**Background**

Steel fabricators and structural workshops cut parts from plate, thick ones by oxy-fuel flame and thin ones by plasma arc. Many have room for only one machine. They need a CNC flame and plasma cutting gantry that carries both torches over a plate lying on their own rack. Sales are about 60 machines a year. It is a middle-priced product: cost matters, but rework from poor cuts costs the buyer more.

**Goals**

- Either torch reaches every point of a standard 2000 x 6000 mm plate.
- Travel at 100 mm/s along and across the plate.
- Contours true to 0.5 mm over a metre, also after reversals.
- Each torch station lifts 20 kg at 35 mm/s or more, and raises its torch at least 60 mm clear of the plate.
- The plasma torch follows a warped plate by itself and survives a bump against a tipped-up part. The flame's height may be set by the operator.
- The torches need not move independently across the plate, but their spacing must be adjustable between jobs.
- The operator can watch the cut from the controls.

**Constraints**

- The buyer's steel-topped foundation is 10 x 4 m, laid out for a track of 3000 mm gauge and 8 m length. The plate's surface lies 300 mm above the floor.
- Complete mass, with track: at most 2.2 t.
- Supply: single-phase 220 V, 2.5 kW, without the plasma source. Oxygen at 7 bar, propane at 1 bar.
- The buyer provides the plasma source and a plasma torch with a barrel 35 mm in diameter and 350 mm long, on a 20 mm lead.
- Indoor use, among iron dust, spatter and radiant heat.
- An emergency stop halts all motion and shuts off gas and arc, even if one contact fails.
- A torch must not sink when power is lost.

## Design

**What the plate and the floor fix**

The gauge is 3000 mm and the plate is 2000 mm wide, so 1000 mm remains for two trucks and for parking one torch while the other works. That width is the tightest budget in the machine. Forces are small: cutting puts almost none on a torch, so the loads are weight, acceleration and collisions.

**A beam on two driven trucks**

A cantilever on one rail would leave one side of the plate open. But a 500 kg beam with its middle 1.4 m out, and 130 kg of loaded carriages 2.7 m out, tips with about 10.3 kN m, and needs a counterweight. I choose a beam on two trucks.

Driving only one truck saves a servo. The side rollers that guide it stand 1406 mm apart with 0.03 mm of clearance each. On reversal the undriven end of a 3 m beam would swing 2 x 3000 x 0.06 / 1406 = 0.26 mm, half the tolerance, before anything bends. Both trucks are therefore driven, and each homes on its own switch, which squares the gantry.

Only the far rail guides. The near truck has no side rollers, so an error in gauge isn't forced into the beam.

**Fitting two stations between the trucks**

The trucks' inner walls are 2610 mm apart. Each carriage is 180 mm wide, and a 15 mm buffer keeps the torches at least 195 mm apart. With 17 and 18 mm left at the ends, each torch travels 2610 - 180 - 195 - 35 = 2200 mm. The two strips are offset by 195 mm, so both torches reach a common 2005 mm. Carriages 10 mm wider would cut that to 1975 mm and miss the plate's edge.

**Track and wheels**

Light 24 kg/m rail in four sections a side makes 7992 mm. Midway between supports 666 mm apart, a wheel with 6.3 kN bends it by 6300 x 666³ / (48 x 210 000 x 5.0 million mm⁴) = 0.04 mm. A 43 kg/m rail would gain little, add 19 x 16 = 304 kg and take the machine to 2224 kg, over the limit. Thirteen levelling plates a side stand on jack screws with 3 mm of adjustment up or down.

The moving part weighs about 1280 kg with its payload. If an uneven track leaves it on two wheels, they carry 6.3 kN each on average. The 25 mm axle is held on both sides of the wheel, so it bends with 6.3 kN / 2 x 28.5 mm = 90 N m, or 59 MPa. Wheels are C45 on ball bearings, and brass scrapers clear dust from the rail.

**Rack meshes without play**

At a fixed centre distance, 1 mm of rail wander opens 2 x tan 20° = 0.73 mm of backlash. Instead, each pinion hangs on a plate that slides on two preloaded profile rails, and springs press it into the rack until both flanks bear. It follows the rack 3 mm inward and gives 1.5 mm outward, where a yoke stops it before the teeth can jump.

- **Force:** 1280 kg with its payload at 0.5 m/s² needs 640 N, plus some 130 N of rolling drag, shared by two drives. Each gives 2.4 N m x 30 x 0.9 / 0.02 m = 3240 N.
- **Speed:** 100 mm/s on a 20 mm pinion radius at 30:1 takes 1432 of the motor's 3000 rpm.
- **Mesh:** at the 3500 N peak the teeth part with 3500 x tan 20° = 1270 N. Two springs give 1520 N. With the plate 3 mm in they give about 1195 N. The rated 3240 N needs 1179 N, too close for a spring's tolerance, but travel takes only 385 N a drive, which needs 140 N.
- **Shaft:** thrust and spring together make up to 3880 N, with the plate 1.5 mm out. The reducer's bearings are rated for 5 kN, to be confirmed at this overhang. At the shaft's shoulder, 28 mm away, a 20 mm shaft bends to 138 MPa, and 70 N m of torque adds 45 MPa of shear. Neither counts the keyway's notch, so the reducer's maker must confirm the shaft too.

The motors are far larger than travel needs, which I accept. All three drives use the same type, so one motor, reducer and amplifier serves as the spare for any of them.

The cross drive has lighter springs of 330 N, because its carriage rollers must bear them. They hold the mesh up to 900 N of thrust. Two loaded carriages, 130 kg at 0.5 m/s², need 65 N plus drag.

**Beam**

A 200 mm square tube with 10 mm walls would carry the carriages with about 0.06 mm of sag. But with feet that stand out as far as here, its bolts would be only about 280 mm apart along the rail, with less to hold the trucks square. A welded box 570 mm deep along the rail puts the foot bolts 652 mm apart, and has room for cables inside and drag chains on top. Its 20 mm front plate takes both guides, 210 mm apart, and the rack.

At 60 a year, laser-cut S235 plate beats castings, which need patterns. Beam and trucks are welded, stress-relieved and then machined. The guides' seats, the feet and the seats under them carry 5.4 mm of stock for this.

The guides are round shafts in flat bars, with sealed grooved rollers. Ball profile rails are stiffer, but need a truer seat and better protection from dust. Eccentric studs on the lower rollers take out play.

**Towing the plasma carriage**

A second cross servo would give independence that nobody asks for. A tie rod would have to change with every spacing. An endless steel band runs over a roller at each beam end, and both carriages clamp its front run. Two star knobs free the plasma carriage.

The rollers are 40 mm across, so a 0.1 mm band bends to 193 000 x 0.1 / 40 = 480 MPa. A 0.3 mm band would reach about 1450 MPa. Even the thin band remains a wearing part.

**Lifters**

A 0.46 N m gearmotor at 500 rpm turns a ball screw of 5 mm lead through a 1:1 belt, for 41.7 mm/s and about 500 N. The load is 20 kg plus some 4 kg of slide, 235 N. A trapezoidal screw at 40% efficiency would give only 231 N.

The ball screw runs back under load, with about 0.2 N m. The motor's power-off brake holds 0.15 x 6 = 0.9 N m there. The slides' nut brackets, arms and torch holders are 6061 aluminium, to keep them light.

**Two ways to hold a torch**

An arc-voltage controller drives the plasma lifter. Three springs seat the plasma clamp with 93 N. It can rise 8 mm or tilt, and three proximity switches report either. The flame torch is clamped rigidly and its lifter is jogged from the controls.

**Controls, cables and gas**

The console rides on the far truck, so the operator moves with the cut. At 100 mm/s and rated torque a servo gives 2.4 N m x 150 rad/s = 360 W, so three of them and the 240 W supply make 1320 W of output. The stop button works a two-channel safety relay and two contactors in series, which cut servos, lifters, gas valves and arc control. The arc's start line also runs through an auxiliary contact in each contactor.

The long chain lies outside the far rail, anchored at mid-travel. It needs 3250 + π x 131 = 3662 mm and has 45 links of 85 mm, 3825 mm. Two more chains serve the carriages, and narrow ones arch to the torch slides. Four solenoid valves sit in the flame carriage's hood, close to the torch.

**Assembly and service**

Lay, level and clamp the track; set the trucks on it; dowel the beam to them. Roll the carriages on from the ends before fitting stops and band. Then come drives, lifters, torches, chains, hoses and console. The lifter covers unlatch, and each hood's far side unscrews for work on valves and drive.

**Check against the brief**

- **Plate reach:** met, with 2005 x 6453 mm common to both torches when the carriages close up; the plasma torch stands 47 mm ahead of the flame. Only 5 mm is left across for placing the plate.
- **Travel speed:** met, 100 mm/s at 1432 of the motors' 3000 rpm.
- **Contour within 0.5 mm:** to be tested.
- **Lift:** met, 20 kg at 41.7 mm/s, where 35 is asked.
- **Clearance over the plate:** met. The flame nozzle moves between 275 and 375 mm above the floor, so it clears by 75 mm of the 60 needed. The plasma torch clears by 77 mm if it hangs 220 mm below its clamp. Its barrel then stands 350 - 220 - 66 = 64 mm out of the sleeve's top; the sleeve's 35 mm bore still needs a tolerance that lets the barrel in.
- **Plasma following and bump:** provided for, to be tested.
- **Adjustable spacing:** met, by hand with two knobs.
- **View from the controls:** to be tested, since the plasma torch can stand in the line of sight to the flame. The spacings at which it does are still to be worked out.
- **Floor:** met, 8.7 x 3.5 m on 10 x 4 m. The track is 7992 mm long; its end stops reach 159 mm beyond each end.
- **Mass:** met, 1920 kg by estimate against 2200 kg.
- **Supply:** met, 1320 W of output at full travel speed, which leaves 1180 W for losses.
- **Gas:** the valves are rated for 10 bar; flow at the torch is to be tested.
- **Dust, spatter and heat:** to be tested.
- **Emergency stop:** provided for, to be tested. The circuit cuts drives and gas. With a single relay in the arc's start line, one welded contact would let the arc burn on, so the line to the plasma source also runs through an auxiliary contact in each of the two contactors. That makes three contacts in series, and with any one bridged, 3 - 1 = 2 still open. Before release, this is to be tested with each contact bridged in turn. The travel motors have no brakes, so the stopping distance is to be tested; if they coast too far, they need brakes.
- **Held torches:** the brakes hold, with 0.9 N m against 0.2 N m; how far a moving torch sinks before they close is to be tested.
- **Cost:** not costed; parts and labour must be priced before release.

Weak spots: the flame torch has no breakaway, so a collision loads its arm directly, with up to 2 x 3500 = 7000 N from the long drives. This stays open: the holder needs a breakaway, or the drives a thrust limit worked out from the arm's strength. The band's life is unproven, and must be worked out from its bending and tension together. The carriage chain bends the 20 mm plasma lead to about 117 mm radius. That lead ends at a 130 A coupler in the hood, and the torch's own lead goes on over the arch, 209 mm from leg to leg, where it bends tighter still. The buyer has yet to confirm that his source and leads suit all this; if they don't, the chains need wider bends or the hood another coupler.

design.py (build123d, millimetres) builds the pieces and their assembly, and ends with product, the parts list, where each made piece names the folder of its shop programs. Its other words: bodies: what moves as one, the first standing still; joins: how the copies of a body hold; joints: a tree, each at 0 in the pose drawn; stops: copies that meet at the end of a range; loops: pins that close a linkage; couples: gears, screws, belts and cables; followers: pushed along until they touch; springs: their two ends; cables: drawn only; order: each copy with the way it comes from, and how far; show: about six seconds of the product at work; stands: false if it is held, hung or bolted down; mounted: what a wall, door or bench holds; carries: the load of its use; yearly: how many are made in a year; spec: the ratings, loads, sizes and flows of such a product; drives: what moves each axis; tools: tool points with their payload; tolerances: datums, sizes and fits that matter, by piece. Part 1 of 5:

FILE: design.py
"""CNC flame and plasma cutting gantry, 3000 x 8000: two rails, two trucks, a box beam and two torch stations."""

import math
from collections import defaultdict, namedtuple
from contextlib import contextmanager
from functools import cache, wraps

from build123d import *


# The gantry's frame: x = 0 at the trucks' front, y = 0 midway between the rails, z = 0 at the trucks' underside.
UP, DOWN, BACK, FRONT, FAR, NEAR = (0, 0, 1), (0, 0, -1), (1, 0, 0), (-1, 0, 0), (0, 1, 0), (0, -1, 0)
BOTH = (-1, 1)

# Axes
X_RANGE, Y_RANGE, Z_RANGE = (-300, 6200), (-762, 1438), (-100, 0)
SPACING_RANGE, FLOAT_RANGE = (-665, 785), (0, 8)
FLAME_Y, PLASMA_Y = -435, 425
X_OVERTRAVEL, Y_OVERTRAVEL = 15, 12  # from the end of the range to the bump stop
SEAT_STOCK = 5.4  # what is milled off a seat after welding and stress relief
EDGE_BREAK = 0.3  # the chamfer on the cut edges of outer plates and panels

# Gearing
MODULE, PINION_TEETH, PRESSURE_ANGLE, BACKLASH, REDUCTION = 2, 20, 20, 0.1, 30
TOOTH_PITCH, PINION_R = math.pi * MODULE, MODULE * PINION_TEETH / 2
MESH_SINK = BACKLASH / math.tan(math.radians(PRESSURE_ANGLE))  # a pinion is sprung this far past its pitch line, where both flanks bear
RACK_FACE, JOINT_GAP = 20, 0.4
X_RACK_LEN, X_RACK_W, X_RACK_HOLES = 159 * TOOTH_PITCH, 50, (-333, 0, 333)
Y_RACK_LEN, Y_RACK_W, Y_RACK_Y = 379 * TOOTH_PITCH, 30, -94
Y_RACK_HOLES = (-1172, -999, -826, -795, -559, -311, -63, 173, 204, 440, 688, 936, 1172)

# Track: 24 kg/m rail in four sections a side
GAUGE, SECTIONS, SECTION_LEN, TRACK_START = 3000, 4, 2 * X_RACK_LEN, -216
RAIL_H, RAIL_HEAD, RAIL_FOOT, RAIL_WEB, RAIL_TOE = 107, 51, 92, 12, 8
RAIL_RACK_Z, FISH_Z, FISH_HOLES, FISH_T = 61, 34, (20, 50), 15
PAD_L, PAD_W, PAD_T, PADS, PAD_INSET, CLAMP_Y = 100, 190, 15, 3, 75, 58  # three pads to a section, one of them under the joint
CLAMP_L, CLAMP_W, CLAMP_H, CLAMP_HEEL, PUSH_X, PUSH_Z = 40, 48, 22, 8, 12, 5
JACK_LIFT, JACKS = 6, [(32 * a, CLAMP_Y * b) for a in BOTH for b in BOTH]  # the rail is levelled by 3 up or down
RAIL_BASE = 2 * PAD_T + JACK_LIFT
BUMP_D, BUMP_L, PLUNGER_L, PLUNGER_BODY, PLUNGER_STROKE = 25, 10, 10, 44, 6
STOP_T, STOP_W, STOP_Z, STOP_SCREWS, STOP_BUMP_Z = 25, 50, 22, (20, 130), 135
STOP_FACE = TRACK_START - X_RANGE[0] + X_OVERTRAVEL + BUMP_L
RAMP = math.tan(math.radians(30))
RAIL_CAM_X, RAIL_CAM_Z, RAIL_CAM_SCREWS, CAM_LIFT = (-20, 1, 45), (44, 89), [(-2, 57), (30, 57)], 4
RAIL_TOP = 8
TRUCK_FLOOR = RAIL_BASE + RAIL_H - RAIL_TOP
X_RACK_Z = RAIL_TOP - RAIL_H + RAIL_RACK_Z

# Trucks. Their own frame has its origin over the rail at mid-length, with +y outward.
TRUCK_L, TRUCK_H, TRUCK_W, WALL_T, END_T, DECK_T = 1660, 388, 165, 12, 10, 6
INNER_Y = -195
OUTER_Y, BOX_Y, BOX_W = INNER_Y + TRUCK_W, INNER_Y + TRUCK_W / 2, TRUCK_W - 2 * WALL_T
TRUCK_MID, PEDESTAL_Y = TRUCK_L / 2, GAUGE / 2 + BOX_Y
PEDESTAL_X, PEDESTAL_H, HAUNCH_X, HAUNCH_Z, DECK_R = (510, 1210), 608, (415, 1315), 495, 8
SEAT_L, SEAT_T, SEAT_BOLT, SEAT_BOLT_Y, GAP_Z = 150, 30 - SEAT_STOCK, 24, 50, 592
FRONT_DECK = [(END_T, TRUCK_H), (HAUNCH_X[0], TRUCK_H), (PEDESTAL_X[0], HAUNCH_Z), (PEDESTAL_X[0], PEDESTAL_H - SEAT_T)]
REAR_DECK = [(PEDESTAL_X[1], PEDESTAL_H - SEAT_T), (PEDESTAL_X[1], HAUNCH_Z), (HAUNCH_X[1], TRUCK_H), (TRUCK_L - END_T, TRUCK_H)]
SHEET, SHEET_R = 2, 2
SKIRT_Y = 140
TRUCK_COVER = [(OUTER_Y + SHEET, 374), (OUTER_Y + SHEET, 349), (SKIRT_Y, 290), (SKIRT_Y, 0)]
COVER_SCREWS, COVER_SCREW_Z, SKIRT_SCREW_Z = (-800, -265, 265, 800), 362, 15
NOTCH_W, NOTCH_H = 56, 18
FRONT_STUDS = [(-90, 202), (-18, 202), (54, 202), (-54, 126), (30, 126)]
FLANGE_D, FLANGE_T, FLANGE_PCD, AXLE_X = 84, 10, 58, 590
WHEEL_D, WHEEL_W, AXLE_D, AXLE_PLAY = 120, 44, 25, 0.02
AXLE_Z, AXLE_L = RAIL_TOP + WHEEL_D / 2, WALL_T - OUTER_Y - INNER_Y
CHEEK_L, CHEEK_H, SHELF_Z, SCRAPER_T = 160, 135, 13.5, 5
RIB_T, RIB_X, X_SWITCH_AT, X_SWITCH_TIP = 10, (300, 641), (738, -48), RAIL_TOP - RAIL_H + RAIL_CAM_Z[1] - CAM_LIFT
ROLLER_SHELF, ROLLER_SHELF_T, SIDE_ROLLER_X, SIDE_ROLLER_D, SCRAPER_X = (680, 752), 15, 703, 35, 736
SIDE_ROLLER_Y, SIDE_ROLLER_SEATS, ECCENTRIC, SCRAPER_SCREW = (RAIL_HEAD + SIDE_ROLLER_D) / 2 + 0.03, (16, 20), 1, 14
GLANDS, LEAD_GLAND, LEAD_D, INLET_Z = [(112, 225), (75, 225), (112, 185), (75, 185), (38, 185)], (30, 235), 20, 200
TOW_SCREWS, TOW_LEG, TOW_T, TOW_SPAN = (65, 115), 50, 6, (45, 330)

# Rack drive. Its frame has its origin on the pinion's axis, level with the rack, with +y away from the rack
SLED_L, SLED_W, SLED_T, SLED_TOP, SLED_OUT = 144, 90, 12, 34, 1.5  # the plate gives way by 1.5, and follows the rack by 3
SLIDE_X, SLIDE_L, SLIDE_W, SLIDE_H, SLIDE_HOLES = 60, 80, 15, 28, (-30, 30)  # size 15 profile rail
BLOCK_Y, BLOCK_HOLES = -8, [(13 * a, 13 * b) for a in BOTH for b in BOTH]
SHELF_W, SHELF_T, SHELF_OUT, SHELF_SLOT = 160, 15, 48, 82
SLED_UNDER, SLED_FRONT, SHELF_TOP = SLED_TOP - SLED_T, SHELF_OUT - SLED_OUT - SLED_W, SLED_TOP + SLIDE_H + SHELF_T
SLIDE_Y = SLED_FRONT + SLIDE_L / 2
SLIDE_SCREWS = [(s * SLIDE_X, SLIDE_Y + y, SLED_UNDER) for s in BOTH for y in SLIDE_HOLES]
BLOCK_SCREWS = [(s * SLIDE_X + x, BLOCK_Y + y, SHELF_TOP) for s in BOTH for x, y in BLOCK_HOLES]
REDUCER_SIZE, REDUCER_H, REDUCER_PILOT, REDUCER_PCD, PILOT_DEPTH, OUTPUT_D = 80, 110, 60, 70, 3.5, 20
SERVO_H, SERVO_PILOT, SERVO_PCD, SERVO_SHAFT, SERVO_FLANGE, SERVO_PLUGS = 125, 70, 90, 19, 8, (70, 108)
PINION_FACE, PINION_HUB, PINION_TOP, SHAFT_END, KEY_W, KEY_L, KEYWAY_TO, CAP_T = 26, 34, 28, -12, 6, 32, 12.8, 6
GUARD_W, GUARD_T, GUARD_Z, GUARD_REACH, GUARD_LIP, GUARD_NOTCH = 60, 3, (-23, 20), -40, -13, 26
YOKE_T, YOKE_SCREWS = 8, [(s * x, SHELF_TOP - SHELF_T / 2) for s in BOTH for x in (51, 70)]
ROD_X, ROD_Z, ROD_L, LUG_W, LUG_Y = 55, 8, 75, 25, (-14, -4)
# Two springs to a drive. On X they give 1520 N, and the teeth part with 1270 N at peak thrust.
MESH_SPRING = dict(wire=4, outer=24, active_coils=6, free_length=66, fitted_length=SHELF_OUT - LUG_Y[1])
# On Y they give 330 N, which spares the carriage's rollers and holds the mesh up to 900 N of thrust.
Y_MESH_SPRING = dict(wire=2.5, outer=20, active_coils=8, free_length=70, fitted_length=SHELF_OUT - LUG_Y[1])
PINION_OUT = PINION_R - MODULE - MESH_SINK  # from the rack's tips to the pinion's axis
X_REACH = RAIL_WEB / 2 + X_RACK_W + PINION_OUT - OUTER_Y

# Beam
GUIDE_X, FACE_T, FACE_L, FACE_TOP = 570, 20, 2980, 930
GUIDE_SHOULDER, FACE_CORNER, RACK_SINK, RACK_RUN_OUT = 0.4, 1, 3, 10
FACE_X = GUIDE_X - GUIDE_SHOULDER
FOOT_T, BOX_T, BOX_BACK, BOX_TOP = 25 - SEAT_STOCK, 10, 1160, 830
BOX_FRONT, BOX_BOTTOM, BOX_END = FACE_X + FACE_T, PEDESTAL_H + FOOT_T, GAUGE / 2 + OUTER_Y
WINDOW_X, WINDOW_Z, WINDOW = (723, 1008), 732, (150, 96, 15)
DIAPHRAGMS, DIAPHRAGM_T, TRUNK_X, BEAM_WAY = range(-1150, 1151, 460), 8, 860, (150, 250, 15)
GUIDE_Z, GUIDE_L, GUIDE_T, GUIDE_W, GUIDE_SHAFT, GUIDE_SPAN, GUIDE_SINK = (676, 886), 2940, 20, 32, 8, 30, 5.5
GUIDE_SCREWS = [37.5 * (i + 0.5) for i in range(-39, 39)]
GUIDE_SEATS = [(z - s * GUIDE_W / 2, z + s * (GUIDE_W / 2 + 2)) for s, z in zip(BOTH, GUIDE_Z)]  # from the shoulder outward
ROLLER_D, ROLLER_W, ROLLER_OFFSET, ROLLER_STAND = 30, 14, 32, 16
Y_RACK_X, Y_RACK_Z = BOX_FRONT - RACK_SINK, 918
BAND_Z, BAND_W, BAND_T, BAND_X, BAND_Y, BAND_ROLLER_D, BAND_ROLLER_L = 778, 40, 0.1, FACE_X + 10, 1515, 40, 60
HOUSING_W, HOUSING_H, HOUSING_WALL, HOUSING_SPAN, HOUSING_SLOT, HOUSING_SLOT_END = 70, 80, 5, (-41, 25), 22, -19
BAND_LUG_H, BAND_LUG_T, BAND_LUG_SCREWS, BAND_LUG_SLOT = 25, 15, (-66, -40), (15, 9)
BAND_LUG_Z = (HOUSING_H + BAND_LUG_H) / 2
BEAM_STOP_X, BEAM_STOP_W, BEAM_STOP_LEG, BEAM_STOP_T, BEAM_STOP_Z = 654, 58, 70, 10, 50
BEAM_STOP_SCREWS, Y_SWITCH_IN, Y_SWITCH_TIP = [(18 * s, 57) for s in BOTH], 38, 27
BUFFER_D, BUFFER_L = 20, 15

# Carriages. Their frame is the gantry's, with y = 0 on the torch.
CARRIAGE_W, PLATE_T, PLATE_Z, ROLLER_Y = 180, 15, (631, 1280), 66
PLATE_BACK, INSIDE = GUIDE_X - GUIDE_T / 2 - ROLLER_STAND, CARRIAGE_W / 2 - SHEET
PLATE_FRONT, PLATE_MID = PLATE_BACK - PLATE_T, PLATE_BACK - PLATE_T / 2
ROLLER_Z = (GUIDE_Z[0] - ROLLER_OFFSET, GUIDE_Z[1] + ROLLER_OFFSET)
SEAM_X, HOOD_BOTTOM, HOOD_TOP, ROOF_Z, HOOD_BACK, HOOD_CHIN, HOOD_SILL, HOOD_EDGE = 455, 450, 1313, 1293, 841, 1024, 937, 548
ROOF = [(SEAM_X, HOOD_TOP), (485, HOOD_TOP), (509, ROOF_Z), (760, ROOF_Z), (HOOD_BACK, 1204), (HOOD_BACK, HOOD_CHIN)]
HOOD_SCREW_Z, LATCH_SCREWS, CATCH_SCREWS = (642, 904, 1146), [(10, 0), (42, 0)], [(-20, -5), (-20, 5)]
LATCH_Z = {-1: (606, 1168), 1: (656, 1218)}  # the far latches pass the other station's near ones
LIP_X, LIP_W, LIP_BOTTOM, LIP_TOE_IN, HOOK_X, HOOK_H = 461, 18, 460, 3, 446.5, 12
VENT_X, VENT_Z, VENT, VENT_PITCH, VENT_ROWS = 622, 1097, (16, 6), (28, 11), 11
BOW_R, BOW_X, BOW_Z, FACET_Y, FACET_ANGLE, TORCH_SLOT = 4000, 395, 790, 54, 15, (64, 82)
BOW_EDGE_X = BOW_X + (INSIDE - FACET_Y) * math.tan(math.radians(FACET_ANGLE))
COWL_X, COWL_L, COWL_W, COWL_H, COWL_SLOPE = 606, 145, 100, 38, 7
GRIP_Y, GRIP_SCREW, GRIP_W, GRIP_L, JAW_T, HAND_GRIP_Y, GRIP_ARM_T = 74, 29, 20, 80, 8, 125, 10
DOG_Y, DOG_T, DOG_Z, DOG_CAM_L, DOG_CAM_RAMP, DOG_CAM_T = 86, 12, 866, 30, 14.1, 15
Y_REACH, Y_DRIVE_Y = Y_RACK_X + Y_RACK_W + PINION_OUT - PLATE_BACK, SHELF_W / 2 + DOG_T - DOG_Y
HOOD_LUG = 20
HOOD_LUGS = [(700, ROOF_Z - SHEET - HOOD_LUG / 2), (HOOD_BACK - SHEET - HOOD_LUG / 2, 1180)]
BAND_FACE = BAND_X - BAND_ROLLER_D / 2 - BAND_T
TRAY_T, TRAY_SCREW_Y, TRAY_SCREW_Z, TRAY_WAY, SOCKET_AT = 6, 72, 1120, (288, 100, 8), (70, 1235)
CLIP_X, CLIP_Y, CLIP_D, CLIP_RISE, CLIP_SCREW, CLIP_LEGS, COUPLER_L = 705, -45, 30, 17.3, 23, 1.8, 60
MANIFOLD_Y, MANIFOLD, MANIFOLD_FACE, MANIFOLD_SCREWS, GALLERY_Z = 38, (110, 60, 30), -22, [(47 * s, 28) for s in BOTH], 14
INLETS = (-28, 0, 28)  # cutting oxygen, fuel, preheat oxygen
PORTS = [(0, 0, 90), (2, 0, -90), (1, 0, 180), (1, 24, -90)]  # inlet, depth and turn of each valve; the last is the igniter's
BARB_L, TAIL_L, TAIL_COLLAR, HOSE_D, VALVE_H, SEAL_T = 25, 20, 7.2, 13, 58, 1  # ISO 3821 hose of 6 bore

# Lifters
BASE_T, BASE_W, BASE_Z, BASE_BOLTS = 12, 112, (495, 1210), [(42 * s, z) for s in BOTH for z in (650, 1195)]
BASE_FRONT = PLATE_FRONT - BASE_T
BAR_X, BAR_Z, LIFT_ROLLER_Z = BASE_FRONT - ROLLER_STAND, (455, 1110), (520, 780)
BAR_FRONT = BAR_X - GUIDE_T / 2
SCREW_X, SCREW_Y, MOTOR_Y, SCREW_D, SCREW_LEAD, SCREW_L, SCREW_SHOULDER = 474, -43, 52, 16, 5, 300, 1125
HEAD_X, HEAD_Y, HEAD_Z, HEAD_STEP_Y, MOTOR_Z, HEAD_SCREWS = 443, (-70, 84), (1120, 1145), 20, 1137, (-45, -18, 9)
FOOT_X, FOOT_W, FOOT_Z, FOOT_SCREWS, FOOT_SEAT = 453, 44, (811, 827), (-47, -31), 10
RETAINER_T, RETAINER_PCD, MOTOR_PCD, MOTOR_PILOT, MOTOR_L = 3, 42, 70, 24, 159
PULLEY_Z, PULLEY_D, BELT_Z, BELT_W = 1153, 30.7, 10, 9
NUT_Z, NUT_D, NUT_PCD, BRACKET_X, BRACKET_Y, BRACKET_H, BRACKET_SCREWS = 965, 28, 38, (451, 496), (-65, 16), 36, (974, 992)
BAR_CAM_Z, BAR_CAM_T, BAR_CAM_Y, BAR_CAM_FLAT, BAR_CAM_SCREWS = 700, 8, (-10, 17, 25), 24, (688, 712)
SWITCH_Y, SWITCH_Z, SWITCH_T = 39.7, (BAR_CAM_Z + Z_RANGE[0] - 13.4, BAR_CAM_Z + 14.4), 10.3
SWITCH_HOLES, LEVER_PIVOT, LEVER_TRIP = [(-11.1, 5.15), (11.1, -5.15)], (-12, 9), 6  # V3 microswitch
POST_H, POST_SCREWS = 25, (-20, 20)
POSTS = [Plane((BASE_FRONT, SWITCH_Y, z), DOWN, FRONT).location for z in SWITCH_Z]

# Torch slides
ARM_X, ARM_Z, ARM_T, ARM_POST, ARM_TOP, ARM_SCREWS = 350, (455, 500), 20, 30, 560, (522, 547)
LAP_SCREWS, LAP_Z, LAP_T, LAP_END = (362, 384), 473, 15, 394
MAST_X, MAST_W, MAST_T, MAST_TOP, MAST_FOOT_T, MAST_SCREWS, MAST_SLOTS = (347, 390), 76, 3, 755, 12, (402, 418), (560, 630, 700)
TORCH_X, TORCH_D, TORCH_TIP, TORCH_TOP, TAIL_Z, TAILS = 321, 30, 268, 530, 650, [(-18, 14), (-18, -12), (4, 0)]
HOLDER_HALF, HOLDER_Z, TAIL_TOP, KNOB_Z, KNOB_D = 25, (453, 516), 498, 484, 55
NOZZLE_TIP = 240  # 21 below the igniter
IGNITER_Y, IGNITER_D, IGNITER_TOP, LINK_Z, LINK_W, LINK_Y = -65, 16, 615, (345, 359), 44, (-85, 25)
PLASMA_X, SEAT_D, SEAT_BORE, SEAT_HOLE, SEAT_Z, SEAT_FLOOR, LID_T, LID_PCD = 274, 90, 76, 48, (459, 487), 462, 4, 83
SLEEVE_D, SLEEVE_BORE, SLEEVE_H, SLEEVE_FLANGE, SLEEVE_SCREWS = 50, 35, 66, 5, (39, 57)
SEAT_RING, NECK_D, NECK_TOP, PROBE_GAP, PROBE_L = 70, 43, 31, 1, 60  # a sensor lets go when the flange has risen 1 under it
PROBE_PCD, PROBE_TURN, POST_PCD, POST_TURN = 59, 105, 63, 45
FLOAT_SPRING = dict(wire=1.2, outer=10, active_coils=6, free_length=26, fitted_length=SEAT_Z[1] - SEAT_FLOOR - SLEEVE_FLANGE)  # 31 N each

# Drag chains
ChainSize = namedtuple("ChainSize", "pitch height width wall bar screw")
WIDE, NARROW = ChainSize(85, 58, 143, 9, 28, 45), ChainSize(75, 52, 76, 9, 32, 18)
TONGUE_T, TONGUE_HOLE, CHAIN_RISE, CHAIN_FOLD, CHAIN_PLAY, DROOP_R = 4, 55, 262, 45, 3, 1400
Run = namedtuple("Run", "links fixed droop")  # the number of links, the fixed pin's place behind the moving one, and the upper run's sag in degrees
Y_CHAIN, Y_CHAIN_X, Y_CHAIN_PIN = Run(20, 265, 12), 762, -TONGUE_HOLE
X_CHAIN, X_CHAIN_Y, X_CHAIN_PIN, TROUGH_L, TROUGH_T = Run(45, sum(X_RANGE) / 2, 0), GAUGE / 2 + 252, 1633, 1750, 6
GLIDE_H, GLIDE_GAP, LEG_T, LEG_X = 165, 100, 10, (-1390, -240)  # the raised troughs that carry the upper run
TRAY_Z, TOW_Z = BOX_TOP + CHAIN_RISE, TROUGH_T + CHAIN_RISE - TRUCK_FLOOR
CHAIN_WINDOW, HOOD_LEVEL = (WIDE.width + 4, WIDE.height + 6, 3), TRAY_Z + WIDE.height / 2
Y_ANCHORS = [y - s * Y_CHAIN.fixed for s, y in zip(BOTH, (FLAME_Y, PLASMA_Y))]
ARCH_START, ARCH_END = (MAST_X[1] - MAST_T - NARROW.height / 2, 790), (PLATE_BACK + NARROW.height / 2, 1320)
ARCH_FRONT, ARCH_REAR = (93, 93, 92, 91, 90, 90, 90, 89, 87, 83, 78), (91, 94, 101, 113)  # each link's slope, from below

# Console
PLINTH, CONSOLE_D, CONSOLE_W, KNEE_Z, PANEL_L, PANEL_LEAN, HEAD_D, FLOOR_T = 30, 310, 475, 858, 500, 15.6, 132, 4
CONSOLE_Y, CONSOLE_Z = GAUGE / 2 + INNER_Y + CONSOLE_W / 2, TRUCK_H + PLINTH
LEAN_X, LEAN_Z = math.sin(math.radians(PANEL_LEAN)), math.cos(math.radians(PANEL_LEAN))
BROW = (PANEL_L * LEAN_X, KNEE_Z + PANEL_L * LEAN_Z)
CROWN = (BROW[0] + HEAD_D * LEAN_Z, BROW[1] - HEAD_D * LEAN_X)
CONSOLE_FRONT = [(0, CONSOLE_Z), (0, KNEE_Z), BROW, CROWN]
CONSOLE_BACK = [*[(CROWN[0] - d * LEAN_X, CROWN[1] - d * LEAN_Z) for d in (SHEET, 446)], (CONSOLE_D, 744), (CONSOLE_D, CONSOLE_Z)]
PANEL = Plane((0, 0, KNEE_Z), NEAR, (-LEAN_Z, 0, LEAN_X))  # x to the operator's right, y up the slope
CNC_AT, CNC_SIZE, CNC_BEZEL, CNC_SCREWS = (-70, 253), (225, 394), 12, [(105 * a, 188 * b) for a in BOTH for b in BOTH]
SCREEN, SCREEN_Y, SCREEN_SINK, GASKET = (162, 158), 74, 4, 1.5
STRIP_AT, STRIP_SIZE, STRIP_SCREWS = (128, 246), (124, 392), [(52 * a, 186 * b) for a in BOTH for b in BOTH]
CONTROLS = [157 - 46 * i for i in range(7)]
DOOR_W, DOOR_H, DOOR_Z, DOOR_GAP, HINGE_Z, HINGE_T, HINGE_SCREWS = 406, 264, 583, 2, (498, 661), 6, [(14, -14), (14, 14)]
LOCK_Y, LOCK_SIZE, LOCK_SCREW, LOCK_CAM_Z = -150, (28, 108), 49, -30
GEAR_PLATE, GEAR_T, GEAR_BAR_T, GEAR_SCREWS = (390, 252), 4, 10, [(185 * a, 112 * b) for a in BOTH for b in BOTH]
Device = namedtuple("Device", "width height depth places")
AMPLIFIER = Device(50, 140, 160, [(145, 42), (87, 42), (29, 42)])
SUPPLY, HEIGHT_CONTROL = Device(40, 125, 115, [(-26, 42)]), Device(50, 140, 120, [(-81, 42)])
FILTER, BREAKER = Device(50, 90, 45, [(-134, 42)]), Device(36, 58, 72, [(-141, -83)])
CONTACTOR, TERMINALS = Device(45, 58, 82, [(-92, -83), (-42, -83)]), Device(180, 44, 42, [(80, -83)])
SAFETY_RELAY = Device(23, 100, 115, [(-172, 42)])
ISOLATOR_AT, ISOLATOR_SIZE, ISOLATOR_DEPTH, ISOLATOR_SCREWS = (90, 800), 64, 55, [(24 * a, 24 * b) for a in BOTH for b in BOTH]
FAN_AT, FAN_DEPTH, GRILLE_SIZE, GRILLE_T, GRILLE_HOLE = (75, 665), 50, 120, 6, 92
GRILLE_SCREWS = [(53 * a, 53 * b) for a in BOTH for b in BOTH]
EXHAUST = Plane((CROWN[0] - 100 * LEAN_X, 0, CROWN[1] - 100 * LEAN_Z), FAR, (LEAN_Z, 0, -LEAN_X))  # under the head's overhang
BOARD_AT, BOARD_SIZE, BOARD_T, BOARD_LIFT, BOARD_PLUG_H = (68, 105), (210, 100), 1.6, 10, 8
BOARD_HOLES = [(x, 45 * s) for x in (-100, 0, 100) for s in BOTH]
BOARD_PLUGS = {"supply": (-86, -41), "height": (-11, -41), "control": (26, -41), "flame lifter": (-68, 41), "valves": (24, 41),
               "igniter": (66, 41), "arc start": (86, 41)}
CONSOLE_SCREWS = [(x, s * (CONSOLE_W - PLINTH) / 2) for x in (100, 210) for s in BOTH]
EARTH_AT, TRAY_EARTH_AT, STUD_FOOT, LUG_LEAF, LUG_REACH, LUG_RISE = (170, 10), (620, -66), 2, 0.8, 18, 2.6
DROP_X, DROP = 115, (110, 90, 15)  # the cable way from console to truck

# Standard parts: pitch, clearance hole, head diameter (for button heads also the height) and hex key width, by thread size
COARSE = {3: 0.5, 4: 0.7, 5: 0.8, 6: 1, 8: 1.25, 10: 1.5, 12: 1.75, 16: 2}
CLEARANCE = {3: 3.4, 4: 4.5, 5: 5.5, 6: 6.6, 8: 9, 10: 11, 12: 13.5, 16: 17.5}
CAP_HEAD = {3: 5.5, 4: 7, 5: 8.5, 6: 10, 8: 13, 12: 18, 16: 24}
BUTTON_HEAD = {3: (5.7, 1.65), 4: (7.6, 2.2), 5: (9.5, 2.75), 6: (10.5, 3.3)}
HEX_KEY = {3: 2.5, 4: 3, 5: 4, 6: 5, 8: 6, 12: 10, 16: 14}
BEARINGS = {6205: (25, 52, 15), 6201: (12, 32, 10), 6000: (10, 26, 8)}
NUT_H, WASHER_T = 6.8, {4: 0.8, 5: 1, 6: 1.6, 8: 1.6, 16: 3}
CLINCH = {3: (4.2, 6.3, 1.5), 4: (5.4, 7.9, 2), 5: (6.4, 8.7, 2)}  # hole, body and height of clinch nuts
LEAD_IN, SEAT_PRESS, SHAFT_PRESS = 0.5, 0.01, 0.01  # the chamfer of fitted bores; mid M7 seats, mid m6 journals and dowels

STEEL, THIN_STEEL, C45, ALUMINIUM = "mild steel S235", "steel DC01", "steel C45", "aluminium 6061-T6"
ORANGE, GREY, BLACK, BLACKENED = "#f79a0a paint", "#5d7192 paint", "black paint", "blackened steel"


# ---------------------------------------------------------------- features

Bore = namedtuple("Bore", "kind d at way depth blind pitch")
PIECES, BORES, AS_CUT, RIMS, BUILDING = {}, defaultdict(list), {}, {}, []


def piece(name, **entry):
    """Enters a piece in the parts list, and files the holes that its function drills under its name."""
    PIECES[name] = entry

    def enter(build):
        @cache
        @wraps(build)
        def built():
            BUILDING.append(name)
            part = build()
            part.label = BUILDING.pop()
            return part
        return built
    return enter


def made(name, material, finish):
    return piece(name, folder=name.lower().replace(" ", "_"), material=material, finish=finish)


def bought(name, sold_as, material, finish, grams, **more):
    return piece(name, bought=sold_as, material=material, finish=finish, grams=grams, **more)


def block(x, y, z, mode=Mode.ADD):
    """A box between three pairs of limits; a single number is a width about zero."""
    spans = [sorted(s) if isinstance(s, tuple) else (-s / 2, s / 2) for s in (x, y, z)]
    with Locations(tuple((a + b) / 2 for a, b in spans)):
        Box(*(b - a for a, b in spans), mode=mode)


def facing(at, way, x_dir=None):
    return Plane(origin=at, x_dir=x_dir, z_dir=way).location


def rod(d, at, way, length, mode=Mode.ADD):
    with Locations(facing(at, way)):
        Cylinder(d / 2, length, align=(Align.CENTER, Align.CENTER, Align.MIN), mode=mode)


def hexagon(flats, z, height, mode=Mode.ADD):
    with BuildSketch(Plane.XY.offset(z)) as section:
        RegularPolygon(flats / 2, 6, major_radius=False)
    extrude(section.sketch, height, mode=mode)


def outline(points):
    """A polygon; a point's third number is its corner radius."""
    with BuildSketch() as shape:
        Polygon(*[p[:2] for p in points], align=None)
        for x, y, r in (p for p in points if len(p) == 3):
            fillet(shape.vertices().sort_by_distance((x, y, 0))[0], r)
    return shape.sketch


def prism(points, plane, thickness, mode=Mode.ADD):
    """An outline extruded evenly to both sides of a plane."""
    extrude(plane * outline(points), thickness / 2, both=True, mode=mode)


def spin(points, mode=Mode.ADD):
    """A profile of (radius, z) revolved about z."""
    revolve(Plane.XZ * outline(points), Axis.Z, mode=mode)


def skins(path, t, r):
    """The two faces of a sheet folded along a path, with the metal on the path's right and r inside each bend."""
    ways = [(Vector(*b) - Vector(*a)).normalized() for a, b in zip(path, path[1:])]
    face, back = [], []
    for p, a, b in zip(path, ways[:1] + ways, ways + ways[-1:]):
        q = Vector(*p) + (a + b).cross(Vector(UP)) * (t / (1 + a.dot(b)))
        turn = a.cross(b).Z
        radii = ((), ()) if abs(turn) < 1e-9 else ((r,), (r + t,)) if turn > 0 else ((r + t,), (r,))
        face.append((*p, *radii[0]))
        back.append((q.X, q.Y, *radii[1]))
    return face, back


def folded(path, t=SHEET, r=SHEET_R):
    face, back = skins(path, t, r)
    return face + back[::-1]


def break_edges(plate, t, outside=None, size=EDGE_BREAK, least=150):
    """Chamfers the outline of a plate of thickness t, and cut-outs with more rim than the least: on both faces, or on the one that looks outside."""
    flats = [f for f in plate.faces() if f.area > t * f.outer_wire().length]
    across = {e for e in plate.edges() if abs(e.length - t) < 0.001} - {e for f in flats for e in f.edges()}
    cuts = [f for f in plate.faces() if len(across.intersection(f.edges())) > 1]
    sharp = {e for f in cuts for e in f.edges()}
    faces = [max(flats, key=lambda f: f.normal_at().dot(Vector(outside)))] if outside else [f for f in plate.faces() if f not in cuts]
    rims = {f: [e for wire in f.wires() if wire.length > least for e in wire.edges() if e in sharp] for f in faces}
    AS_CUT[BUILDING[-1]], RIMS[BUILDING[-1]] = plate, (size, rims)
    chamfer([e for edges in rims.values() for e in edges], size)


def circle_of(count, d, start=45, centre=(0, 0)):
    turns = [math.radians(start + 360 * i / count) for i in range(count)]
    return [(centre[0] + d / 2 * math.cos(a), centre[1] + d / 2 * math.sin(a)) for a in turns]


def holes(d, points, way, depth):
    with Locations(*[facing(p, way) for p in points]):
        Cylinder(d / 2, depth, align=(Align.CENTER, Align.CENTER, Align.MIN), mode=Mode.SUBTRACT)


def drill(d, points, way, depth, blind=False, kind="drill", pitch=None):
    holes(d, points, way, depth)
    if blind and kind == "drill":
        with Locations(*[facing(Vector(p) + Vector(way) * depth, way) for p in points]):
            Cone(d / 2, 0, 0.3 * d, align=(Align.CENTER, Align.CENTER, Align.MIN), mode=Mode.SUBTRACT)
    if kind in ("bore", "ream"):
        with Locations(*[facing(p, way) for p in points]):
            Cone(d / 2 + LEAD_IN, d / 2 - LEAD_IN, 2 * LEAD_IN, align=(Align.CENTER, Align.CENTER, Align.MIN), mode=Mode.SUBTRACT)
    BORES[BUILDING[-1]] += [Bore(kind, d, tuple(p), tuple(way), depth, blind, pitch) for p in points]


def ream(d, points, way, depth):
    drill(d, points, way, depth, kind="ream")


def countersink(size, points, way, depth):
    """Clearance holes for ISO 10642 screws."""
    drill(CLEARANCE[size], points, way, depth, kind="countersink")
    with Locations(*[facing(p, way) for p in points]):
        Cone(1.12 * size, 0, 1.12 * size, align=(Align.CENTER, Align.CENTER, Align.MIN), mode=Mode.SUBTRACT)


def thread(male, d, at, way, length, pitch=None):
    end = Vector(at) + Vector(way) * length
    entry = {"male": male, "d": d, "pitch": pitch or COARSE[d], "from": list(at), "to": list(end)}
    PIECES[BUILDING[-1]].setdefault("threads", []).append(entry)


def tap(d, points, way, depth, blind=False, pitch=None):
    """Tapped holes; a blind one is drilled three pitches deeper."""
    pitch = pitch or COARSE[d]
    drill(d, points, way, depth, blind, "tap", pitch)
    if blind:
        holes(round(d - pitch, 1), points, way, depth + 3 * pitch)
    for p in points:
        thread(False, d, p, way, depth, pitch)


def clinch_holes(d, points, way, depth):
    drill(CLINCH[d][0], points, way, depth)


def stud(d, at, way, length, pitch=None):
    rod(d, at, way, length)
    thread(True, d, at, way, length, pitch)


def ring(outer, inner, z, height):
    rod(outer, (0, 0, z), UP, height)
    rod(inner, (0, 0, z), UP, height, Mode.SUBTRACT)


# ---------------------------------------------------------------- track

@bought("Rail", "light rail 24 kg/m, 2 m section, head ground, web drilled", "steel", "grey steel", 48000)
def make_rail():
    half = [(RAIL_FOOT / 2, 0), (RAIL_FOOT / 2, RAIL_TOE), (32, RAIL_TOE), (RAIL_WEB / 2, 17, 5), (RAIL_WEB / 2, 76, 4),
            (RAIL_HEAD / 2, 82), (RAIL_HEAD / 2, RAIL_H, 3)]
    with BuildPart() as p:
        prism(half + [(-q[0], *q[1:]) for q in half[::-1]], Plane.YZ, SECTION_LEN - JOINT_GAP)
        holes(10, [(s * X_RACK_LEN / 2 + x, -RAIL_WEB / 2, RAIL_RACK_Z) for s in BOTH for x in X_RACK_HOLES], FAR, RAIL_WEB)
        holes(10, [(s * (SECTION_LEN / 2 - x), -RAIL_WEB / 2, FISH_Z) for s in BOTH for x in {*FISH_HOLES, *STOP_SCREWS}], FAR, RAIL_WEB)
    return p.part


@made("Rail pad", STEEL, BLACKENED)
def make_rail_pad():
    with BuildPart() as p:
        block(PAD_L, PAD_W, (-PAD_T, 0))
        fillet(p.edges().filter_by(Axis.Z), 6)
        tap(12, [(0, s * CLAMP_Y, 0) for s in BOTH], DOWN, PAD_T)
    return p.part


@made("Levelling plate", STEEL, BLACKENED)
def make_levelling_plate():  # it stands on four jack screws, and the clamps' screws pull it down onto them
    with BuildPart() as p:
        block(PAD_L, PAD_W, (-PAD_T, 0))
        fillet(p.edges().filter_by(Axis.Z), 6)
        drill(CLEARANCE[12], [(0, s * CLAMP_Y, 0) for s in BOTH], DOWN, PAD_T)
        tap(12, [(x, y, 0) for x, y in JACKS], DOWN, PAD_T)
    return p.part


@made("Rail clamp", C45, BLACKENED)
def make_rail_clamp():  # a lever: its heel stands on the plate and its toe on the rail's foot; a screw through the heel pushes the rail into line
    with BuildPart() as p:
        block(CLAMP_L, CLAMP_W, (0, CLAMP_H))
        block(CLAMP_L, (-CLAMP_W / 2, CLAMP_W / 2 - CLAMP_HEEL), (0, RAIL_TOE), Mode.SUBTRACT)
        drill(CLEARANCE[12], [(0, 0, CLAMP_H)], DOWN, CLAMP_H - RAIL_TOE)
        tap(5, [(PUSH_X, CLAMP_W / 2, PUSH_Z)], NEAR, CLAMP_HEEL)
    return p.part


@made("Fishplate", STEEL, BLACKENED)
def make_fishplate():
    with BuildPart() as p:
        block(130, (-FISH_T, 0), 25)
        tap(8, [(s * x, 0, 0) for s in BOTH for x in FISH_HOLES], NEAR, FISH_T)
    return p.part


@made("Rail stop", STEEL, BLACKENED)
def make_rail_stop():  # x = 0 at the rail's end
    tail, back, arm, top = -STOP_SCREWS[1] - 20, STOP_FACE + STOP_W, STOP_Z + STOP_W, STOP_BUMP_Z + 15
    with BuildPart() as p:
        prism([(tail, STOP_Z), (back, STOP_Z, 10), (back, top, 10), (STOP_FACE, top), (STOP_FACE, arm, 10), (tail, arm)], Plane.XZ, STOP_T)
        tap(8, [(x, STOP_T / 2, z) for x, z in [(-x, FISH_Z) for x in STOP_SCREWS] + RAIL_CAM_SCREWS], NEAR, STOP_T)
        tap(6, [(STOP_FACE, 0, STOP_BUMP_Z)], BACK, 12, blind=True)
    return p.part


@made("Rail cam", STEEL, BLACKENED)
def make_rail_cam():  # works the limit switch from 3 past the end of the range
    (nose, crest, back), (under, top) = RAIL_CAM_X, RAIL_CAM_Z
    with BuildPart() as p:
        prism([(nose, under), (back, under), (back, top), (crest, top), (nose, top - (crest - nose) * RAMP)], Plane.XZ, STOP_T)
        drill(CLEARANCE[8], [(x, STOP_T / 2, z) for x, z in RAIL_CAM_SCREWS], NEAR, STOP_T)
    return p.part


def rack(length, width, screws, size):
    """A module 2 rack with its back on y = 0 and a tooth at mid-length."""
    slope, gap = math.tan(math.radians(PRESSURE_ANGLE)), (TOOTH_PITCH / 2 + BACKLASH) / 2
    root, tip, end = gap - 1.25 * MODULE * slope, gap + MODULE * slope, (length - JOINT_GAP) / 2
    floor = width - 2.25 * MODULE
    tooth = [(root, floor), (tip, width), (TOOTH_PITCH - tip, width), (TOOTH_PITCH - root, floor)]
    teeth = [(i * TOOTH_PITCH + x - length / 2, y) for i in range(round(length / TOOTH_PITCH)) for x, y in tooth]
    prism([(end, 0), (end, floor), *teeth[::-1], (-end, floor), (-end, 0)], Plane.XY, RACK_FACE)
    tap(size, [(x, 0, 0) for x in screws], FAR, 2 * size, blind=True)


@made("X rack", C45, BLACKENED)
def make_x_rack():
    with BuildPart() as p:
        rack(X_RACK_LEN, X_RACK_W, X_RACK_HOLES, 8)
    return p.part


@made("Y rack", C45, "grey steel")
def make_y_rack():
    with BuildPart() as p:
        rack(Y_RACK_LEN, Y_RACK_W, [-y for y in Y_RACK_HOLES], 6)
    return p.part


@made("Chain trough", STEEL, BLACK)
def make_chain_trough():
    half = WIDE.width / 2 + 16
    with BuildPart() as p:
        prism(folded([(half, 45), (half, 0), (-half, 0), (-half, 45)], TROUGH_T, DECK_R), Plane.YZ.offset(60 - TROUGH_L / 2), TROUGH_L - 2)
        tap(5, [(0, s * WIDE.screw, TROUGH_T) for s in BOTH], DOWN, TROUGH_T)
        break_edges(p.part, TROUGH_T)
    return p.part


@made("Trough leg", STEEL, BLACK)
def make_trough_leg():
    with BuildPart() as p:
        block(LEG_T, 120, (-GLIDE_H, 0))
    return p.part


# ---------------------------------------------------------------- trucks

AXLES = [TRUCK_MID + s * AXLE_X for s in BOTH]


def truck_wall():
    front, rear = skins(FRONT_DECK, DECK_T, DECK_R)[0], skins(REAR_DECK, DECK_T, DECK_R)[0]
    prism([(END_T, 0), *front[:3], *[(x, PEDESTAL_H) for x in PEDESTAL_X], *rear[1:], (TRUCK_L - END_T, 0)], Plane.XZ, WALL_T)
    ream(AXLE_D, [(x, -WALL_T / 2, AXLE_Z) for x in AXLES], FAR, WALL_T)


@made("Inner wall", STEEL, GREY)
def make_inner_wall():
    with BuildPart() as p:
        truck_wall()
        tap(6, [(x, -WALL_T / 2, z) for axle in AXLES for x, z in circle_of(3, FLANGE_PCD, 90, (axle, AXLE_Z))], FAR, WALL_T)
        break_edges(p.part, WALL_T)
    return p.part


@made("Outer wall", STEEL, GREY)
def make_outer_wall():
    with BuildPart() as p:
        truck_wall()
        block((PEDESTAL_X[0] + SEAT_L, PEDESTAL_X[1] - SEAT_L), WALL_T, (GAP_Z, PEDESTAL_H), Mode.SUBTRACT)
        for s in BOTH:  # room for the side rollers
            block(tuple(TRUCK_MID + s * x for x in ROLLER_SHELF), WALL_T, (0, 90), Mode.SUBTRACT)
        with BuildSketch(Plane.XZ):  # cable ways
            with Locations(*[(x, 210) for x in (TRUCK_MID - 190, TRUCK_MID + 190, TRUCK_L - 100)]):
                RectangleRounded(130, 120, 20)
        extrude(amount=WALL_T, both=True, mode=Mode.SUBTRACT)
        tap(6, [(TRUCK_MID + x, -WALL_T / 2, COVER_SCREW_Z) for x in COVER_SCREWS], FAR, WALL_T)
        break_edges(p.part, WALL_T)
    return p.part


@made("Front deck", STEEL, GREY)
def make_front_deck():
    with BuildPart() as p:
        prism(folded(FRONT_DECK, DECK_T, DECK_R), Plane.XZ, BOX_W)
    return p.part


@made("Console deck", STEEL, GREY)
def make_console_deck():
    with BuildPart() as p:
        prism(folded(FRONT_DECK, DECK_T, DECK_R), Plane.XZ, BOX_W)
        with BuildSketch(Plane((DROP_X, 0, TRUCK_H))):
            RectangleRounded(*DROP)
        extrude(amount=-DECK_T, mode=Mode.SUBTRACT)
    return p.part


@made("Rear deck", STEEL, GREY)
def make_rear_deck():
    with BuildPart() as p:
        prism(folded(REAR_DECK, DECK_T, DECK_R), Plane.XZ, BOX_W)
    return p.part


def truck_end():
    _, eave, shoulder, hem = skins(TRUCK_COVER, SHEET, SHEET_R)[1]
    notch = [(NOTCH_W / 2, 0), (NOTCH_W / 2, NOTCH_H), (-NOTCH_W / 2, NOTCH_H), (-NOTCH_W / 2, 0)]
    prism([(INNER_Y, 0), (INNER_Y, TRUCK_H), (OUTER_Y, TRUCK_H), eave, shoulder, hem, *notch], Plane.YZ, END_T)


@made("Truck end", STEEL, GREY)
def make_truck_end():
    with BuildPart() as p:
        truck_end()
        break_edges(p.part, END_T)
    return p.part


@made("Stud end", STEEL, GREY)
def make_stud_end():
    with BuildPart() as p:
        truck_end()
        tap(8, [(-END_T / 2, y, z) for y, z in FRONT_STUDS], BACK, END_T)
        break_edges(p.part, END_T)
    return p.part


@made("Inlet end", STEEL, GREY)
def make_inlet_end():
    with BuildPart() as p:
        truck_end()
        tap(20, [(END_T / 2, y, z) for y, z in GLANDS], FRONT, END_T, pitch=1.5)  # M20 glands
        tap(32, [(END_T / 2, *LEAD_GLAND)], FRONT, END_T, pitch=1.5)  # M32 gland
        tap(8, [(-END_T / 2, y, TOW_Z - 30) for y in TOW_SCREWS], BACK, END_T)
        break_edges(p.part, END_T)
    return p.part


@made("Tow bracket", STEEL, GREY)
def make_tow_bracket():
    with BuildPart() as p:
        block((0, TOW_LEG), TOW_SPAN, (0, TOW_T))
        block((0, TOW_T), TOW_SPAN, (0, TOW_LEG))
        drill(CLEARANCE[8], [(30, y, 0) for y in TOW_SCREWS], UP, TOW_T)
        tap(5, [(0, X_CHAIN_Y - GAUGE / 2 + s * WIDE.screw, X_CHAIN_PIN + TONGUE_HOLE - TRUCK_L) for s in BOTH], BACK, TOW_T)
    return p.part


@made("Truck rib", STEEL, GREY)
def make_truck_rib():
    with BuildPart() as p:
        with BuildSketch(Plane.YZ):
            with Locations((BOX_Y, 0)):
                Rectangle(BOX_W, TRUCK_H - DECK_T, align=(Align.CENTER, Align.MIN))
            with Locations((BOX_Y, 220)):
                RectangleRounded(105, 240, 20, mode=Mode.SUBTRACT)
        extrude(amount=RIB_T / 2, both=True)
    return p.part


@made("Beam seat", STEEL, GREY)
def make_beam_seat():
    with BuildPart() as p:
        block((0, SEAT_L), BOX_W, (-SEAT_T, 0))
        tap(16, [(SEAT_BOLT, s * SEAT_BOLT_Y, 0) for s in BOTH], DOWN, SEAT_T)
        drill(8, [(SEAT_BOLT, 0, 0)], DOWN, SEAT_T - 6, blind=True, kind="ream")
    return p.part


@made("Wheel cheek", STEEL, GREY)
def make_wheel_cheek():
    with BuildPart() as p:
        block(CHEEK_L, (0, WALL_T), (SHELF_Z, SHELF_Z + CHEEK_H))
        ream(AXLE_D, [(0, WALL_T, AXLE_Z)], NEAR, WALL_T)
    return p.part


@made("Cheek web", STEEL, GREY)
def make_cheek_web():
    with BuildPart() as p:
        block(RIB_T, -2 * OUTER_Y, (SHELF_Z, SHELF_Z + CHEEK_H))
    return p.part


@made("Roller shelf", STEEL, GREY)
def make_roller_shelf():
    top = SHELF_Z + ROLLER_SHELF_T
    with BuildPart() as p:
        block(ROLLER_SHELF, 140, (SHELF_Z, top))
        for s, d in zip(BOTH, SIDE_ROLLER_SEATS):
            ream(d, [(SIDE_ROLLER_X, s * SIDE_ROLLER_Y, top)], DOWN, ROLLER_SHELF_T)
        tap(12, [(*X_SWITCH_AT, top)], DOWN, ROLLER_SHELF_T, pitch=1)
        drill(CLEARANCE[5], [(SCRAPER_X, s * SCRAPER_SCREW, top) for s in BOTH], DOWN, ROLLER_SHELF_T)
    return p.part


@made("Rail scraper", "brass C360", "brass")
def make_rail_scraper():
    with BuildPart() as p:
        block(20, RAIL_HEAD + 3, (-SCRAPER_T, 0))
        tap(5, [(0, s * SCRAPER_SCREW, 0) for s in BOTH], DOWN, SCRAPER_T)
    return p.part


WHEEL_RIM = [(WHEEL_D / 2 - 2, WHEEL_W / 2), (WHEEL_D / 2, WHEEL_W / 2 - 2), (WHEEL_D / 2, 2 - WHEEL_W / 2), (WHEEL_D / 2 - 2, -WHEEL_W / 2)]
WHEEL_SEAT = BEARINGS[6205][1] - SEAT_PRESS  # takes two 6205
WHEEL_BORE = [(WHEEL_SEAT / 2 + 1, WHEEL_W / 2), (WHEEL_SEAT / 2, WHEEL_W / 2 - 1), (WHEEL_SEAT / 2, -15), (23, -15), (23, -WHEEL_W / 2)]
CIRCLIP_GROOVE = (55, 15, 2.15)  # DIN 472 for a 52 bore: diameter, start, width


@made("Wheel", C45, "bright steel")
def make_wheel():
    with BuildPart() as p:
        spin(WHEEL_RIM + WHEEL_BORE[::-1])
        rod(CIRCLIP_GROOVE[0], (0, 0, CIRCLIP_GROOVE[1]), UP, CIRCLIP_GROOVE[2], Mode.SUBTRACT)
    return p.part


def chamfered(d, length, c):
    """The side of a round piece from its top down to z = 0, both ends chamfered; a negative c gives a bore's."""
    return [(d / 2 - c, length), (d / 2, length - abs(c)), (d / 2, abs(c)), (d / 2 - c, 0)]

AXLE_SIDE, FLANGE_SIDE = chamfered(AXLE_D - AXLE_PLAY, AXLE_L, 1), chamfered(FLANGE_D, FLANGE_T, 1)


@made("Axle", C45, "bright steel")
def make_axle():
    with BuildPart() as p:
        spin([(0, AXLE_L), *AXLE_SIDE, (0, 0)])
        tap(6, [(0, 0, 0)], UP, 12, blind=True)
    return p.part


@made("Axle flange", STEEL, BLACKENED)
def make_axle_flange():
    with BuildPart() as p:
        spin([(0, FLANGE_T), *FLANGE_SIDE, (0, 0)])
        countersink(6, [(x, y, FLANGE_T) for x, y in [(0, 0), *circle_of(3, FLANGE_PCD, 90)]], DOWN, FLANGE_T)
    return p.part


WHEEL_SPACER, ROLLER_SPACER = (32, 26, 14.5), (14, 11, 4.5)  # outside, bore, length


@made("Wheel spacer", STEEL, BLACKENED)
def make_wheel_spacer():
    with BuildPart() as p:
        ring(*WHEEL_SPACER[:2], 0, WHEEL_SPACER[2])
    return p.part


@made("Cover lug", STEEL, GREY)
def make_cover_lug():
    with BuildPart() as p:
        block(2 * (TRUCK_MID - END_T - COVER_SCREWS[-1]), (-10, 0), 20)
        tap(6, [(0, 0, 0)], NEAR, 10)
    return p.part


@made("Truck cover", THIN_STEEL, GREY)
def make_truck_cover():
    with BuildPart() as p:
        prism(folded(TRUCK_COVER), Plane.YZ, TRUCK_L)
        holes(7.5, [(x, OUTER_Y, COVER_SCREW_Z) for x in COVER_SCREWS], FAR, SHEET)
        holes(7.5, [(s * COVER_SCREWS[-1], SKIRT_Y, SKIRT_SCREW_Z) for s in BOTH], NEAR, SHEET)
        break_edges(p.part, SHEET)
    return p.part


# ---------------------------------------------------------------- rack drive

def drive_shelf(reach):
    with BuildSketch(Plane.XY.offset(SHELF_TOP)) as plan:
        with Locations((0, -reach)):
            Rectangle(SHELF_W, reach + SHELF_OUT, align=(Align.CENTER, Align.MIN))
        with Locations((0, SHELF_OUT / 2)):
            SlotCenterToCenter(SHELF_OUT + 4, SHELF_SLOT, rotation=90, mode=Mode.SUBTRACT)
    extrude(plan.sketch, -SHELF_T)
    drill(CLEARANCE[4], BLOCK_SCREWS, DOWN, SHELF_T)
    tap(6, [(x, SHELF_OUT, z) for x, z in YOKE_SCREWS], NEAR, 24, blind=True)


@made("Drive shelf", STEEL, GREY)
def make_drive_shelf():
    with BuildPart() as p:
        drive_shelf(X_REACH)
    return p.part


@made("Carriage shelf", STEEL, GREY)
def make_carriage_shelf():
    with BuildPart() as p:
        drive_shelf(Y_REACH)
    return p.part


@made("Drive plate", STEEL, BLACKENED)
def make_drive_plate():  # it hangs under the shelf on two preloaded rails, so it has no play along the rack
    with BuildPart() as p:
        block(SLED_L, (SLED_FRONT, SLED_FRONT + SLED_W), (SLED_UNDER, SLED_TOP))
        drill(40, [(0, 0, SLED_TOP)], DOWN, SLED_T, kind="pocket")
        drill(REDUCER_PILOT, [(0, 0, SLED_TOP)], DOWN, PILOT_DEPTH, blind=True, kind="bore")  # the 80 frame reducer's pilot and bolt circle
        countersink(6, [(x, y, SLED_UNDER) for x, y in circle_of(4, REDUCER_PCD)], UP, SLED_T)
        countersink(5, SLIDE_SCREWS, UP, SLED_T)
    return p.part


@made("Spring lug", STEEL, BLACKENED)
def make_spring_lug():
    with BuildPart() as p:
        block(LUG_W, LUG_Y, (-13, SLED_UNDER - ROD_Z))
        tap(12, [(0, LUG_Y[1], 0)], NEAR, LUG_Y[1] - LUG_Y[0])
    return p.part


@made("Spring yoke", STEEL, BLACK)
def make_spring_yoke():  # its screws draw the springs up, and it stops the plate before the teeth can jump
    half = [(SHELF_W / 2, SHELF_TOP, 4), (SHELF_W / 2, ROD_Z - 16, 8), (GUARD_W / 2 + 5, GUARD_Z[0], 8)]
    with BuildPart() as p:
        prism(half + [(-q[0], *q[1:]) for q in half[::-1]], Plane.XZ.offset(-SHELF_OUT - YOKE_T / 2), YOKE_T)
        drill(CLEARANCE[6], [(x, SHELF_OUT, z) for x, z in YOKE_SCREWS], FAR, YOKE_T)
        drill(CLEARANCE[12], [(s * ROD_X, SHELF_OUT, ROD_Z) for s in BOTH], FAR, YOKE_T)
    return p.part


def coil(spring):
    ring(spring["outer"], spring["outer"] - 2 * spring["wire"], 0, spring["fitted_length"])


@made("Mesh spring", "spring steel", BLACKENED)
def make_mesh_spring():
    with BuildPart() as p:
        coil(MESH_SPRING)
    return p.part


@made("Y mesh spring", "spring steel", BLACKENED)
def make_y_mesh_spring():
    with BuildPart() as p:
        coil(Y_MESH_SPRING)
    return p.part


PINION_BLANK = [(PINION_HUB / 2 - 1, PINION_TOP), (PINION_HUB / 2, PINION_TOP - 1), (PINION_HUB / 2, PINION_FACE / 2),
                (PINION_R + MODULE, PINION_FACE / 2), (PINION_R + MODULE, -PINION_FACE / 2)]
PINION_BORE = [(OUTPUT_D / 2 + 0.5, PINION_TOP), (OUTPUT_D / 2, PINION_TOP - 0.5), (OUTPUT_D / 2, -PINION_FACE / 2)]


def tooth_gap():
    """The room between two involute teeth, about +x."""
    def involute(angle):
        return math.tan(angle) - angle

    def flank(r, side):
        half = (TOOTH_PITCH / 2 + BACKLASH) / (2 * PINION_R) - involute(pressure) + involute(math.acos(min(1, base / r)))
        return r * math.cos(half), side * r * math.sin(half)

    pressure = math.radians(PRESSURE_ANGLE)
    base, root, tip = PINION_R * math.cos(pressure), PINION_R - 1.25 * MODULE, PINION_R + 1.2 * MODULE
    with BuildSketch() as gap:
        with BuildLine():
            Polyline(flank(base, -1), flank(root, -1), flank(root, 1), flank(base, 1))
            for side in BOTH:
                ThreePointArc(flank(base, side), flank(PINION_R, side), flank(tip, side))
            Line(flank(tip, -1), flank(tip, 1))
        make_face()
    return gap.sketch


@made("Pinion", "case-hardening steel 16MnCr5", "grey steel")
def make_pinion():
    gap = tooth_gap()
    with BuildPart() as p:
        spin(PINION_BLANK + PINION_BORE[::-1])
        with BuildSketch():
            with PolarLocations(0, PINION_TEETH):
                add(gap)
        extrude(amount=PINION_FACE / 2, both=True, mode=Mode.SUBTRACT)
        block((0, KEYWAY_TO), KEY_W, (-PINION_FACE / 2, PINION_TOP), Mode.SUBTRACT)  # DIN 6885 keyway
    return p.part


@made("Pinion cap", STEEL, BLACKENED)
def make_pinion_cap():
    with BuildPart() as p:
        rod(32, (0, 0, 0), DOWN, CAP_T)
        countersink(6, [(0, 0, -CAP_T)], UP, CAP_T)
    return p.part


@made("Pinion guard", THIN_STEEL, BLACK)
def make_pinion_guard():  # shuts the nip from both sides and below; the rack runs through its notches
    half, (low, high) = GUARD_W / 2, GUARD_Z
    with BuildPart() as p:
        prism(folded([(half, high), (half, low), (-half, low), (-half, high)], GUARD_T, GUARD_T),
              Plane.XZ.offset(-(GUARD_REACH + SHELF_OUT) / 2), SHELF_OUT - GUARD_REACH)
        block(GUARD_W, (GUARD_REACH, GUARD_LIP), GUARD_NOTCH, Mode.SUBTRACT)
    return p.part


# ---------------------------------------------------------------- beam

BOX_L = 2 * (BOX_END - BOX_T)
Y_ENDS = (FLAME_Y + Y_RANGE[0], PLASMA_Y + SPACING_RANGE[1] - Y_OVERTRAVEL)
BEAM_STOPS = [Pos(BEAM_STOP_X, y + s * (DOG_Y + Y_OVERTRAVEL + BUMP_L + BEAM_STOP_T), BOX_TOP) * Rot(0, 0, 90 + 90 * s) for s, y in zip(BOTH, Y_ENDS)]
RAW_FACE_X = GUIDE_X - SEAT_STOCK
GUIDE_SEAT_CUTS = [[(RAW_FACE_X, shoulder), (GUIDE_X, shoulder), (GUIDE_X, rim), (RAW_FACE_X, rim + s * SEAT_STOCK)]
                   for s, (shoulder, rim) in zip(BOTH, GUIDE_SEATS)]
RACK_LEDGE = Y_RACK_Z - RACK_FACE / 2
RACK_SEAT = [(x, Y_RACK_Y + s * (Y_RACK_LEN / 2 + RACK_RUN_OUT), RACK_RUN_OUT)
             for s in BOTH for x in (Y_RACK_X, Y_RACK_X + 3 * RACK_RUN_OUT)[::-s]]
LEDGE_L = Y_RACK_LEN + 2 * math.floor(math.sqrt(RACK_SINK * (2 * RACK_RUN_OUT - RACK_SINK)))
LEDGE_CHAMFER = [(BOX_FRONT - EDGE_BREAK + x, RACK_LEDGE + z) for x, z in ((0, 0), (RACK_SINK, -RACK_SINK), (RACK_SINK, 0))]
